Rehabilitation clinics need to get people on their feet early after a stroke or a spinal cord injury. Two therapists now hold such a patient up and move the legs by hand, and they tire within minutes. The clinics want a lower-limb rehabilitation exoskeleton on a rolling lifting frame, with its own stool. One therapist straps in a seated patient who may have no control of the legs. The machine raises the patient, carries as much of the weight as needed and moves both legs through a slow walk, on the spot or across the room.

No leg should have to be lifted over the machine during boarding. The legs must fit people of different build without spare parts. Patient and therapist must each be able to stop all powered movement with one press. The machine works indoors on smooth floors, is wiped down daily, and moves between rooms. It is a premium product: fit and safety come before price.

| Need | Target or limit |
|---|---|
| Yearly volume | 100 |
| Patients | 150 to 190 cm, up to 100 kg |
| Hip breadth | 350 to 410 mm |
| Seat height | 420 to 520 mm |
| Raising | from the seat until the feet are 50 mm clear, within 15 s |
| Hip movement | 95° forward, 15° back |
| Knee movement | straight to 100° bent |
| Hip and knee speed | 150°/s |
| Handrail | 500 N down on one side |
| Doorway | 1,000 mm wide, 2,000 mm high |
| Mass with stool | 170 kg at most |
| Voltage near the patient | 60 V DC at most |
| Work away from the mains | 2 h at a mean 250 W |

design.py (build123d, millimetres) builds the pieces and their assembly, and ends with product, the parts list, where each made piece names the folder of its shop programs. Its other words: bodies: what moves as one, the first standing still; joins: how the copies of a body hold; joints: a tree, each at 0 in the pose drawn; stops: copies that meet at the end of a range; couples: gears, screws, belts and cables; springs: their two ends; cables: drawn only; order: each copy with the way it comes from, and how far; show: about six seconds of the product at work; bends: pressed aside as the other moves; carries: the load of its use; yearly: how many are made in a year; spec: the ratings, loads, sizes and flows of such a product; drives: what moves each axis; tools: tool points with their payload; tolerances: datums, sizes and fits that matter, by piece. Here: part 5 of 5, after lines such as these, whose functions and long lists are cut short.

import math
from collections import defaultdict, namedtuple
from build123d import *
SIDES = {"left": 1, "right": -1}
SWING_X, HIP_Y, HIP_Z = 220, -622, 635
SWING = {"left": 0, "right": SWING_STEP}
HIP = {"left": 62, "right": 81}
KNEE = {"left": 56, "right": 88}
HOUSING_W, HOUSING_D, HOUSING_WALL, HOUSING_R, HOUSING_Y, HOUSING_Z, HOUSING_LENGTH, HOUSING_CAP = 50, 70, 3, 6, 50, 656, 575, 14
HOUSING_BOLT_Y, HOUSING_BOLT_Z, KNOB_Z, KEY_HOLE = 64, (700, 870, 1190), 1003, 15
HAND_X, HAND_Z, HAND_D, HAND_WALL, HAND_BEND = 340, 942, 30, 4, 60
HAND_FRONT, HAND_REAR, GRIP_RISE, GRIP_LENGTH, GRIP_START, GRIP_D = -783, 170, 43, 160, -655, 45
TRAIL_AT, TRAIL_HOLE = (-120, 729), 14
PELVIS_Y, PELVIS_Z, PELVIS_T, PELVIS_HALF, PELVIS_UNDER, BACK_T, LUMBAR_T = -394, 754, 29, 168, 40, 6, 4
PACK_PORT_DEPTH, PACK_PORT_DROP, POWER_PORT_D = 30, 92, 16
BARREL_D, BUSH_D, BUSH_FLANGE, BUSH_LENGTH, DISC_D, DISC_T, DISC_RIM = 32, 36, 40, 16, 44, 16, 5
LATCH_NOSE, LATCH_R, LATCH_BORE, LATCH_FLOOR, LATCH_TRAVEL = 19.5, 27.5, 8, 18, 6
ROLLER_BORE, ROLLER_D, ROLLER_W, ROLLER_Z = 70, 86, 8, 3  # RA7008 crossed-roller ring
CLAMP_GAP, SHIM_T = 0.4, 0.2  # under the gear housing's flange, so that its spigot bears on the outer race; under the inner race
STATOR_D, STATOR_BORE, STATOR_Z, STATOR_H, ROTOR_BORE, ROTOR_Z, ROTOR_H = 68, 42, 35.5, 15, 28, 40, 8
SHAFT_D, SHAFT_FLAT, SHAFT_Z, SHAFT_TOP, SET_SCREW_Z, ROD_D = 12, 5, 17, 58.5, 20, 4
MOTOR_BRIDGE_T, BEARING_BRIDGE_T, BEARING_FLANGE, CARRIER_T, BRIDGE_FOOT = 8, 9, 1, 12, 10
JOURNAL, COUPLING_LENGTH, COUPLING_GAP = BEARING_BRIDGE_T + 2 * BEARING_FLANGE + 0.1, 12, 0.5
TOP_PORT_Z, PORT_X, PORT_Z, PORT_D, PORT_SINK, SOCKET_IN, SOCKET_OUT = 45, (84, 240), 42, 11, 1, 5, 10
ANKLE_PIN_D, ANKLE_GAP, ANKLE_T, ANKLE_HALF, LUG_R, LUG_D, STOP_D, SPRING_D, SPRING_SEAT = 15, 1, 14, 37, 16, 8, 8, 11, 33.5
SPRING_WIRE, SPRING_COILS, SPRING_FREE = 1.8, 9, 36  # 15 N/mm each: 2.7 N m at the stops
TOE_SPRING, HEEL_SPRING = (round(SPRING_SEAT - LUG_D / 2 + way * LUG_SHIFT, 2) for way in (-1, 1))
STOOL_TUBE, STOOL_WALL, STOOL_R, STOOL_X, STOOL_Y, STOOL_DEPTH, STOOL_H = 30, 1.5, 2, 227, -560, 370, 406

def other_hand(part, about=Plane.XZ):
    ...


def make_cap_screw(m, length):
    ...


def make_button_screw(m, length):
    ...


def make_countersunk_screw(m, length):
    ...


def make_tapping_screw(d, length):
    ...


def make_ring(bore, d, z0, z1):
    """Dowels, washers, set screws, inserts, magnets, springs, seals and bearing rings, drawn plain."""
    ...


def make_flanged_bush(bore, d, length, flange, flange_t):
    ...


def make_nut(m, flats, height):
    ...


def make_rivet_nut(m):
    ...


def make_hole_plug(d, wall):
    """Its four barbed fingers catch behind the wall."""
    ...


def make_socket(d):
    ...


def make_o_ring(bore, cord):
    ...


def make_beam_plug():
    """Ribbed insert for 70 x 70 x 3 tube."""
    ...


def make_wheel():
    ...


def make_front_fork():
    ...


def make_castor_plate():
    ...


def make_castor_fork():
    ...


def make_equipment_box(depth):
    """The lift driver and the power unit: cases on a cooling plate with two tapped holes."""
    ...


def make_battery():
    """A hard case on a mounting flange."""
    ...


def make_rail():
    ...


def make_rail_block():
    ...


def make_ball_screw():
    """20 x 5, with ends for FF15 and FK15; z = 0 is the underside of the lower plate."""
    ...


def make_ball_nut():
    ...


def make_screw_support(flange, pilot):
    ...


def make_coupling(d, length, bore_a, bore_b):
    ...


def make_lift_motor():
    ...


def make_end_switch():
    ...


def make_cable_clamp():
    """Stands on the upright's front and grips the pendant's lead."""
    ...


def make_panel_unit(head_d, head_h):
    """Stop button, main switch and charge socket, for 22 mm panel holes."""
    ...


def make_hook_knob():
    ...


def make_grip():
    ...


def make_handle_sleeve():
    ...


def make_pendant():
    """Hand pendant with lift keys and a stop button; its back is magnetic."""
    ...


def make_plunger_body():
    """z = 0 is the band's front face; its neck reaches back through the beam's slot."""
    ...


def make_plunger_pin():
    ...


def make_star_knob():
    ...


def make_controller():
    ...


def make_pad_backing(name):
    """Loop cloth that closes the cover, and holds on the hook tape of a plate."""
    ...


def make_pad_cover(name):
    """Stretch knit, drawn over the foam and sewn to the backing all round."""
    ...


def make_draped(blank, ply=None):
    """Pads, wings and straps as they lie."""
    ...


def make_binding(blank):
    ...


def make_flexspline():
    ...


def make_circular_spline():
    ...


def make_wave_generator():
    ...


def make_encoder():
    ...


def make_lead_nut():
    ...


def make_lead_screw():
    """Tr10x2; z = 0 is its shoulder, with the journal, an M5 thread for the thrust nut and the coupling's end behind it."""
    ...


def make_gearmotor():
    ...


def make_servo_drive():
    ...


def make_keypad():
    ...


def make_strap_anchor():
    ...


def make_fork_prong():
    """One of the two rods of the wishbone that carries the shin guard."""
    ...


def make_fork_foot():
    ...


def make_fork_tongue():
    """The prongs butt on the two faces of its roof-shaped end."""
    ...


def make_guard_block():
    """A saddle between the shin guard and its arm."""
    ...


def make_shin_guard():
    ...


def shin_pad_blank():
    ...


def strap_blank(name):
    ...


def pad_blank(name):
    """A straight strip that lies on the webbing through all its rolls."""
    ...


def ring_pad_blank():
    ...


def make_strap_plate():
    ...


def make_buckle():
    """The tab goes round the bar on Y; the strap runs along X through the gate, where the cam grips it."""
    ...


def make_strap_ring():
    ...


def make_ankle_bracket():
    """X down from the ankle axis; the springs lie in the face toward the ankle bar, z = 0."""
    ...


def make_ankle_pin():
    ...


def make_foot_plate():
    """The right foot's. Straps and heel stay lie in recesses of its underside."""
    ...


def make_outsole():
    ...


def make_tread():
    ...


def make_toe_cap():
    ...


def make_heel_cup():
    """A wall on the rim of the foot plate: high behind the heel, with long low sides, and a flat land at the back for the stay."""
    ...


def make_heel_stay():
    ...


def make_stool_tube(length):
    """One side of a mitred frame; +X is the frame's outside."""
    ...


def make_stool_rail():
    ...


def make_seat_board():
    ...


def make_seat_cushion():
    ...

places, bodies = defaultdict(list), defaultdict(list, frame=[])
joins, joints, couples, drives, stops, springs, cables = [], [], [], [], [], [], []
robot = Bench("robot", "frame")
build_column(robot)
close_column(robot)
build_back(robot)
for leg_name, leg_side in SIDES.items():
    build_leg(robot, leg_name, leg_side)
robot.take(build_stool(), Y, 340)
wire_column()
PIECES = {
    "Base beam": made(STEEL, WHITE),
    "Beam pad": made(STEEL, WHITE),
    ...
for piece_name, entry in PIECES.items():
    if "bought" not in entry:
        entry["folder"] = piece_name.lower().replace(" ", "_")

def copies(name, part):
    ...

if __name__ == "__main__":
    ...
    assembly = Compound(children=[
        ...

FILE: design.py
        *copies("Thigh pad cover", make_pad_cover("Thigh pad")),  # Thigh pad cover
        *copies("Thigh pad backing", make_pad_backing("Thigh pad")),  # Thigh pad backing
        *copies("Strap anchor", make_strap_anchor()),  # Strap anchor
        *copies("Strap plate", make_strap_plate()),  # Strap plate
        *copies("Fork foot", make_fork_foot()),  # Fork foot
        *copies("Fork prong", make_fork_prong()),  # Fork prong
        *copies("Fork tongue", make_fork_tongue()),  # Fork tongue
        *copies("Guard block", make_guard_block()),  # Guard block
        *copies("Shin guard", make_shin_guard()),  # Shin guard
        *copies("Shin pad", make_draped(shin_pad_blank())),  # Shin pad
        *copies("Shin pad binding", make_binding(shin_pad_blank())),  # Shin pad binding
        *copies("Ankle bracket", make_ankle_bracket()),  # Ankle bracket
        *copies("Ankle pin", make_ankle_pin()),  # Ankle pin
        *copies("Toe spring", make_ring(SPRING_D - 2 * SPRING_WIRE, SPRING_D, 0, TOE_SPRING)),  # Toe spring
        *copies("Heel spring", make_ring(SPRING_D - 2 * SPRING_WIRE, SPRING_D, 0, HEEL_SPRING)),  # Heel spring
        *copies("Foot plate left", other_hand(make_foot_plate(), Plane.YZ)),  # Foot plate left
        *copies("Foot plate right", make_foot_plate()),  # Foot plate right
        *copies("Outsole", make_outsole()),  # Outsole
        *copies("Tread", make_tread()),  # Tread
        *copies("Toe cap", make_toe_cap()),  # Toe cap
        *copies("Heel cup", make_heel_cup()),  # Heel cup
        *copies("Heel stay", make_heel_stay()),  # Heel stay
        *copies("Stool leg", make_stool_tube(STOOL_H)),  # Stool leg
        *copies("Stool side rail", make_stool_tube(STOOL_DEPTH)),  # Stool side rail
        *copies("Stool cross rail", make_stool_rail()),  # Stool cross rail
        *copies("Seat board", make_seat_board()),  # Seat board
        *copies("Seat cushion", make_seat_cushion()),  # Seat cushion
        *copies("Buckle tab", make_draped(strap_blank("Buckle tab"))),  # Buckle tab
        *copies("Ring pad", make_draped(ring_pad_blank())),  # Ring pad
        *copies("Ring pad binding", make_binding(ring_pad_blank())),  # Ring pad binding
        *copies("Chest strap", make_draped(strap_blank("Chest strap"))),  # Chest strap
        *copies("Lumbar strap left", make_draped(strap_blank("Lumbar strap left"))),  # Lumbar strap left
        *copies("Lumbar strap right", make_draped(strap_blank("Lumbar strap right"))),  # Lumbar strap right
        *copies("Waist belt upper", make_draped(strap_blank("Waist belt upper"))),  # Waist belt upper
        *copies("Waist belt upper pad", make_draped(pad_blank("Waist belt upper"))),  # Waist belt upper pad
        *copies("Waist belt upper binding", make_binding(pad_blank("Waist belt upper"))),  # Waist belt upper binding
        *copies("Waist belt lower", make_draped(strap_blank("Waist belt lower"))),  # Waist belt lower
        *copies("Waist belt lower pad", make_draped(pad_blank("Waist belt lower"))),  # Waist belt lower pad
        *copies("Waist belt lower binding", make_binding(pad_blank("Waist belt lower"))),  # Waist belt lower binding
        *copies("Shoulder strap left", make_draped(strap_blank("Shoulder strap left"))),  # Shoulder strap left
        *copies("Shoulder strap left pad", make_draped(pad_blank("Shoulder strap left"))),  # Shoulder strap left pad
        *copies("Shoulder strap left binding", make_binding(pad_blank("Shoulder strap left"))),  # Shoulder strap left binding
        *copies("Shoulder strap right", make_draped(strap_blank("Shoulder strap right"))),  # Shoulder strap right
        *copies("Shoulder strap right pad", make_draped(pad_blank("Shoulder strap right"))),  # Shoulder strap right pad
        *copies("Shoulder strap right binding", make_binding(pad_blank("Shoulder strap right"))),  # Shoulder strap right binding
        *copies("Leg strap", make_draped(strap_blank("Leg strap"))),  # Leg strap
        *copies("Leg strap pad", make_draped(pad_blank("Leg strap"))),  # Leg strap pad
        *copies("Leg strap binding", make_binding(pad_blank("Leg strap"))),  # Leg strap binding
        *copies("Thigh strap left", make_draped(strap_blank("Thigh strap left"))),  # Thigh strap left
        *copies("Thigh strap left pad", make_draped(pad_blank("Thigh strap left"))),  # Thigh strap left pad
        *copies("Thigh strap left binding", make_binding(pad_blank("Thigh strap left"))),  # Thigh strap left binding
        *copies("Thigh strap right", make_draped(strap_blank("Thigh strap right"))),  # Thigh strap right
        *copies("Thigh strap right pad", make_draped(pad_blank("Thigh strap right"))),  # Thigh strap right pad
        *copies("Thigh strap right binding", make_binding(pad_blank("Thigh strap right"))),  # Thigh strap right binding
        *copies("Thigh flap left", make_draped(strap_blank("Thigh flap left"))),  # Thigh flap left
        *copies("Thigh flap left pad", make_draped(pad_blank("Thigh flap left"))),  # Thigh flap left pad
        *copies("Thigh flap left binding", make_binding(pad_blank("Thigh flap left"))),  # Thigh flap left binding
        *copies("Thigh flap right", make_draped(strap_blank("Thigh flap right"))),  # Thigh flap right
        *copies("Thigh flap right pad", make_draped(pad_blank("Thigh flap right"))),  # Thigh flap right pad
        *copies("Thigh flap right binding", make_binding(pad_blank("Thigh flap right"))),  # Thigh flap right binding
        *copies("Foot strap left", make_draped(strap_blank("Foot strap left"))),  # Foot strap left
        *copies("Foot strap left pad", make_draped(pad_blank("Foot strap left"))),  # Foot strap left pad
        *copies("Foot strap left binding", make_binding(pad_blank("Foot strap left"))),  # Foot strap left binding
        *copies("Foot strap right", make_draped(strap_blank("Foot strap right"))),  # Foot strap right
        *copies("Foot strap right pad", make_draped(pad_blank("Foot strap right"))),  # Foot strap right pad
        *copies("Foot strap right binding", make_binding(pad_blank("Foot strap right"))),  # Foot strap right binding
        *copies("Instep strap left", make_draped(strap_blank("Instep strap left"))),  # Instep strap left
        *copies("Instep strap left pad", make_draped(pad_blank("Instep strap left"))),  # Instep strap left pad
        *copies("Instep strap left binding", make_binding(pad_blank("Instep strap left"))),  # Instep strap left binding
        *copies("Instep strap right", make_draped(strap_blank("Instep strap right"))),  # Instep strap right
        *copies("Instep strap right pad", make_draped(pad_blank("Instep strap right"))),  # Instep strap right pad
        *copies("Instep strap right binding", make_binding(pad_blank("Instep strap right"))),  # Instep strap right binding
        *copies("Calf strap left upper", make_draped(strap_blank("Calf strap left upper"))),  # Calf strap left upper
        *copies("Calf strap left upper pad", make_draped(pad_blank("Calf strap left upper"))),  # Calf strap left upper pad
        *copies("Calf strap left upper binding", make_binding(pad_blank("Calf strap left upper"))),  # Calf strap left upper binding
        *copies("Calf strap left lower", make_draped(strap_blank("Calf strap left lower"))),  # Calf strap left lower
        *copies("Calf strap left lower pad", make_draped(pad_blank("Calf strap left lower"))),  # Calf strap left lower pad

        *copies("Calf strap left lower binding", make_binding(pad_blank("Calf strap left lower"))),  # Calf strap left lower binding
        *copies("Calf strap right upper", make_draped(strap_blank("Calf strap right upper"))),  # Calf strap right upper
        *copies("Calf strap right upper pad", make_draped(pad_blank("Calf strap right upper"))),  # Calf strap right upper pad
        *copies("Calf strap right upper binding", make_binding(pad_blank("Calf strap right upper"))),  # Calf strap right upper binding
        *copies("Calf strap right lower", make_draped(strap_blank("Calf strap right lower"))),  # Calf strap right lower
        *copies("Calf strap right lower pad", make_draped(pad_blank("Calf strap right lower"))),  # Calf strap right lower pad
        *copies("Calf strap right lower binding", make_binding(pad_blank("Calf strap right lower"))),  # Calf strap right lower binding
        *copies("Beam plug", make_beam_plug()),  # Beam plug
        *copies("Front castor fork", make_front_fork()),  # Front castor fork
        *copies("Front wheel", make_wheel()),  # Front wheel
        *copies("Castor plate", make_castor_plate()),  # Castor plate
        *copies("Castor fork", make_castor_fork()),  # Castor fork
        *copies("Rear wheel", make_wheel()),  # Rear wheel
        *copies("Rail", make_rail()),  # Rail
        *copies("Rail block", make_rail_block()),  # Rail block
        *copies("Ball screw", make_ball_screw()),  # Ball screw
        *copies("Ball nut", make_ball_nut()),  # Ball nut
        *copies("Fixed support", make_screw_support(15, 17)),  # Fixed support
        *copies("Floating support", make_screw_support(9, 8)),  # Floating support
        *copies("Lift coupling", make_coupling(30, 34, 12, 14)),  # Lift coupling
        *copies("Lift motor", make_lift_motor()),  # Lift motor
        *copies("Lift motor shaft", make_ring(0, 14, -28, 19.9)),  # Lift motor shaft
        *copies("Battery", make_battery()),  # Battery
        *copies("Lift driver", make_equipment_box(32)),  # Lift driver
        *copies("Power unit", make_equipment_box(42)),  # Power unit
        *copies("End switch", make_end_switch()),  # End switch
        *copies("Stop button", make_panel_unit(40, 30)),  # Stop button
        *copies("Main switch", make_panel_unit(28, 18)),  # Main switch
        *copies("Charge socket", make_panel_unit(24, 14)),  # Charge socket
        *copies("Pendant", make_pendant()),  # Pendant
        *copies("Pendant magnet", make_ring(0, 20, 0, 3)),  # Pendant magnet
        *copies("Socket", make_socket(PORT_D)),  # Socket
        *copies("Sole socket", make_socket(PORT_D)),  # Sole socket
        *copies("Power socket", make_socket(POWER_PORT_D)),  # Power socket
        *copies("Port plug", make_hole_plug(PORT_D, 2.3)),  # Port plug
        *copies("Hole plug", make_hole_plug(KEY_HOLE, HOUSING_WALL)),  # Hole plug
        *copies("Rivet nut M6", make_rivet_nut(6)),  # Rivet nut M6
        *copies("Rivet nut M8", make_rivet_nut(8)),  # Rivet nut M8
        *copies("Grommet", make_flanged_bush(5.5, PORT_D, 5, 14, 1.5)),  # Grommet
        *copies("Trailing cable grommet", make_flanged_bush(9, TRAIL_HOLE, 10, 17, 1.5)),  # Trailing cable grommet
        *copies("Cable clamp", make_cable_clamp()),  # Cable clamp
        *copies("Hook knob", make_hook_knob()),  # Hook knob
        *copies("Grip", make_grip()),  # Grip
        *copies("Handle sleeve", make_handle_sleeve()),  # Handle sleeve
        *copies("Controller", make_controller()),  # Controller
        *copies("Star knob", make_star_knob()),  # Star knob
        *copies("Swing bush", make_flanged_bush(BARREL_D, BUSH_D, BUSH_LENGTH, BUSH_FLANGE, 2)),  # Swing bush
        *copies("Width plunger body", make_plunger_body()),  # Width plunger body
        *copies("Width plunger pin", make_plunger_pin()),  # Width plunger pin
        *copies("Roller ring inner", make_ring(ROLLER_BORE, 77.9, 0, ROLLER_W)),  # Roller ring inner
        *copies("Roller ring outer", make_ring(78, ROLLER_D, 0, ROLLER_W)),  # Roller ring outer
        *copies("Flexspline", make_flexspline()),  # Flexspline
        *copies("Circular spline", make_circular_spline()),  # Circular spline
        *copies("Wave generator", make_wave_generator()),  # Wave generator
        *copies("Stator", make_ring(STATOR_BORE, STATOR_D, 0, STATOR_H)),  # Stator
        *copies("Rotor", make_ring(ROTOR_BORE, STATOR_BORE - 1, 0, ROTOR_H)),  # Rotor
        *copies("Rotor bearing inner", make_ring(12, 14.9, 0, 5)),  # Rotor bearing inner
        *copies("Rotor bearing outer", make_ring(15, 21, 0, 5)),  # Rotor bearing outer
        *copies("Lip seal", make_ring(SHAFT_D, 19, 0, 3)),  # Lip seal
        *copies("Shield O-ring", make_o_ring(82, 1.5)),  # Shield O-ring
        *copies("Bearing shim", make_ring(ROLLER_BORE + 0.2, 76, -SHIM_T, 0)),  # Bearing shim
        *copies("Felt ring", make_ring(ROD_D, 10, -3.5, 0)),  # Felt ring
        *copies("Code ring", make_ring(10, 18, 0, 1.8)),  # Code ring
        *copies("Output magnet", make_ring(0, ROD_D, 0, 2)),  # Output magnet
        *copies("Encoder", make_encoder()),  # Encoder
        *copies("Servo drive", make_servo_drive()),  # Servo drive
        *copies("Gearmotor", make_gearmotor()),  # Gearmotor
        *copies("Gearmotor shaft", make_ring(0, 4, -7.9, 10.5)),  # Gearmotor shaft
        *copies("Lead screw", make_lead_screw()),  # Lead screw
        *copies("Lead nut", make_lead_nut()),  # Lead nut
        *copies("Screw coupling", make_coupling(12, COUPLING_LENGTH, 4, 4)),  # Screw coupling
        *copies("Thrust bush", make_flanged_bush(6, 8, 4, 12, BEARING_FLANGE)),  # Thrust bush
        *copies("Keypad", make_keypad()),  # Keypad
        *copies("Insert", make_ring(3, 4, -4, 0)),  # Insert
        *copies("Ankle bush", make_flanged_bush(ANKLE_PIN_D, ANKLE_PIN_D + 2, 12, 23, ANKLE_GAP)),  # Ankle bush
        *copies("Sole sensor", make_ring(0, 18, 0, 1)),  # Sole sensor
        *copies("Strap ring", make_strap_ring()),  # Strap ring
        *copies("Buckle", make_buckle()),  # Buckle
        *copies("Washer M5", make_ring(5.3, 10, 0, 1)),  # Washer M5
        *copies("Nut M5", make_nut(5, 8, 4.7)),  # Nut M5
        *copies("Seat screw", make_tapping_screw(4.2, 13)),  # Seat screw
        *copies("Button screw M3x6", make_button_screw(3, 6)),  # Button screw M3x6
        *copies("Button screw M4x6", make_button_screw(4, 6)),  # Button screw M4x6
        *copies("Button screw M4x8", make_button_screw(4, 8)),  # Button screw M4x8
        *copies("Button screw M4x10", make_button_screw(4, 10)),  # Button screw M4x10
        *copies("Button screw M4x14", make_button_screw(4, 14)),  # Button screw M4x14
        *copies("Button screw M4x16", make_button_screw(4, 16)),  # Button screw M4x16
        *copies("Button screw M4x18", make_button_screw(4, 18)),  # Button screw M4x18
        *copies("Button screw M5x12", make_button_screw(5, 12)),  # Button screw M5x12
        *copies("Button screw M5x16", make_button_screw(5, 16)),  # Button screw M5x16
        *copies("Cap screw M3x6", make_cap_screw(3, 6)),  # Cap screw M3x6
        *copies("Cap screw M3x8", make_cap_screw(3, 8)),  # Cap screw M3x8
        *copies("Cap screw M3x10", make_cap_screw(3, 10)),  # Cap screw M3x10
        *copies("Cap screw M3x12", make_cap_screw(3, 12)),  # Cap screw M3x12
        *copies("Cap screw M3x16", make_cap_screw(3, 16)),  # Cap screw M3x16
        *copies("Cap screw M4x8", make_cap_screw(4, 8)),  # Cap screw M4x8
        *copies("Cap screw M4x10", make_cap_screw(4, 10)),  # Cap screw M4x10
        *copies("Cap screw M4x12", make_cap_screw(4, 12)),  # Cap screw M4x12
        *copies("Cap screw M4x20", make_cap_screw(4, 20)),  # Cap screw M4x20
        *copies("Cap screw M5x10", make_cap_screw(5, 10)),  # Cap screw M5x10
        *copies("Cap screw M5x16", make_cap_screw(5, 16)),  # Cap screw M5x16
        *copies("Cap screw M5x20", make_cap_screw(5, 20)),  # Cap screw M5x20
        *copies("Cap screw M6x16", make_cap_screw(6, 16)),  # Cap screw M6x16
        *copies("Cap screw M6x20", make_cap_screw(6, 20)),  # Cap screw M6x20
        *copies("Cap screw M6x80", make_cap_screw(6, 80)),  # Cap screw M6x80
        *copies("Cap screw M8x20", make_cap_screw(8, 20)),  # Cap screw M8x20
        *copies("Cap screw M8x25", make_cap_screw(8, 25)),  # Cap screw M8x25
        *copies("Cap screw M8x90", make_cap_screw(8, 90)),  # Cap screw M8x90
        *copies("Cap screw M10x16", make_cap_screw(10, 16)),  # Cap screw M10x16
        *copies("Countersunk screw M3x8", make_countersunk_screw(3, 8)),  # Countersunk screw M3x8
        *copies("Countersunk screw M3x10", make_countersunk_screw(3, 10)),  # Countersunk screw M3x10
        *copies("Countersunk screw M4x12", make_countersunk_screw(4, 12)),  # Countersunk screw M4x12
        *copies("Countersunk screw M4x16", make_countersunk_screw(4, 16)),  # Countersunk screw M4x16
        *copies("Dowel 4x12", make_ring(0, 4, 0, 12)),  # Dowel 4x12
        *copies("Dowel 4x50", make_ring(0, 4, 0, 50)),  # Dowel 4x50
        *copies("Dowel 6x18", make_ring(0, 6, 0, 18)),  # Dowel 6x18
        *copies("Dowel 6x28", make_ring(0, 6, 0, 28)),  # Dowel 6x28
        *copies("Dowel 8x18", make_ring(0, 8, 0, 18)),  # Dowel 8x18
        *copies("Dowel 8x22", make_ring(0, 8, 0, 22)),  # Dowel 8x22
        *copies("Set screw M4x5", make_ring(0, 4, -5, 0)),  # Set screw M4x5
        *copies("Set screw M6x12", make_ring(0, 6, -12, 0)),  # Set screw M6x12
    ])

GAIT = [(29, 72, 10), (50, 70, 0), (26, 6, -7)]  # toe off, swing through, heel down


def stride(swing, stance, hip, knee, back):
    """One leg swings to these angles from upright while the other pushes back."""
    return {f"{swing} hip": hip - HIP[swing], f"{swing} knee": knee - KNEE[swing], f"{stance} hip": back - HIP[stance], f"{stance} knee": 2 - KNEE[stance]}


product = {
    "name": "Lower-limb rehabilitation exoskeleton with lifting frame",
    "yearly": 100,
    "pieces": PIECES,
    "bodies": bodies,
    "joins": joins,
    "joints": joints,
    "couples": couples,
    "drives": drives,
    "stops": stops,
    "springs": springs,
    "bends": [["Calf strap left upper-1", "Ankle bar-1"], ["Calf strap right lower binding-1", "Shin guard-1"],
              ["Instep strap right-1", "Foot plate left-1"], ["Instep strap right-1", "Shin guard-1"]],
    "tolerances": {"together": [["Hip barrel", "Hip link"]]},  # their two pin holes are finish-reamed through both at assembly
    # Rails
    #   48 V, 40 A: battery (fuse, protection board) - main switch - power unit; the charge socket goes to the battery's own 5 A input
    #   48 V, 10 A: power unit - lift driver
    #   48 V, 30 A peak: power unit - trailing cable (2 x 4 mm2, CAN, stop loop) - controller - hip cables (2 x 1.5 mm2, 15 A peak) - knee cables (7.5 A peak)
    #   12 V, 1 A and 3.3 V, 0.3 A: made on each joint board
    #   CAN runs from knee to knee through the controller; the solder jumper of each knee board ends it with 120 ohm
    # Loads and inputs
    #   hip and knee motors, 20 A peak a phase: the servo drive beside each, by its motor lead; the drive hangs on the board's "drive" plug
    #   each encoder's rotor track: the feedback input of that drive, by a lead of its own
    #   the encoders' supply and output angle, the keypads and the sole sensors: the board's plugs of those names; one board serves all four links, so a hip's "sole" and a knee's "bus out" stay free
    #   length motors, 0.9 A: the board's H-bridge, "length motor" plug; their screws lock themselves
    #   lift motor, 15 A peak, and its brake: the lift driver's motor and brake outputs; its encoder and the two end switches: that driver's inputs
    #   stop buttons on column and pendant: two closed loops into the power unit's stop relay, which cuts the lift, drops its brake and takes the 24 V off the two safe-torque-off lines;
    #     either line stops the four servo drives and, on each joint board, cuts the supply of the length motor's H-bridge
    "cables": cables,
    "order": robot.steps,
    "tools": [{"on": "Pelvic beam-1", "at": [0, HIP_Y, PELVIS_Z], "payload_kg": 100}],
    "carries": [{"on": ["Pelvic arm-1", "Pelvic arm-2"], "newtons": 1000}],
    "show": [
        {"move": {"lift": 240, "stool": 340, "right latch": LATCH_TRAVEL}, "seconds": 1},
        {"move": {"lift": 290, "right hip swing": -SWING["right"]}, "seconds": 0.5},
        {"move": {"right latch": 0, "lift": 320, **stride("right", "left", 55, 75, 0)}, "seconds": 1},
        {"move": {"lift": 395, **{f"{name} thigh length": 60 for name in SIDES}, **{f"{name} shank length": 25 for name in SIDES}}, "seconds": 0.6},
        {"move": stride("right", "left", *GAIT[-1]), "seconds": 0.6},
        *[{"move": stride(*legs, *angles), "seconds": 0.6} for legs in (("left", "right"), ("right", "left")) for angles in GAIT],
    ],
    "spec": {"grams": 135000,
             "volts": 48, "watts": 250, "run_hours": 2,
             "loads": [{"on": "Handrail-1", "newtons": 500, "way": [0, 0, -1], "at": [HAND_X, (HAND_FRONT + GRIP_START) / 2, HAND_Z]}]},
}
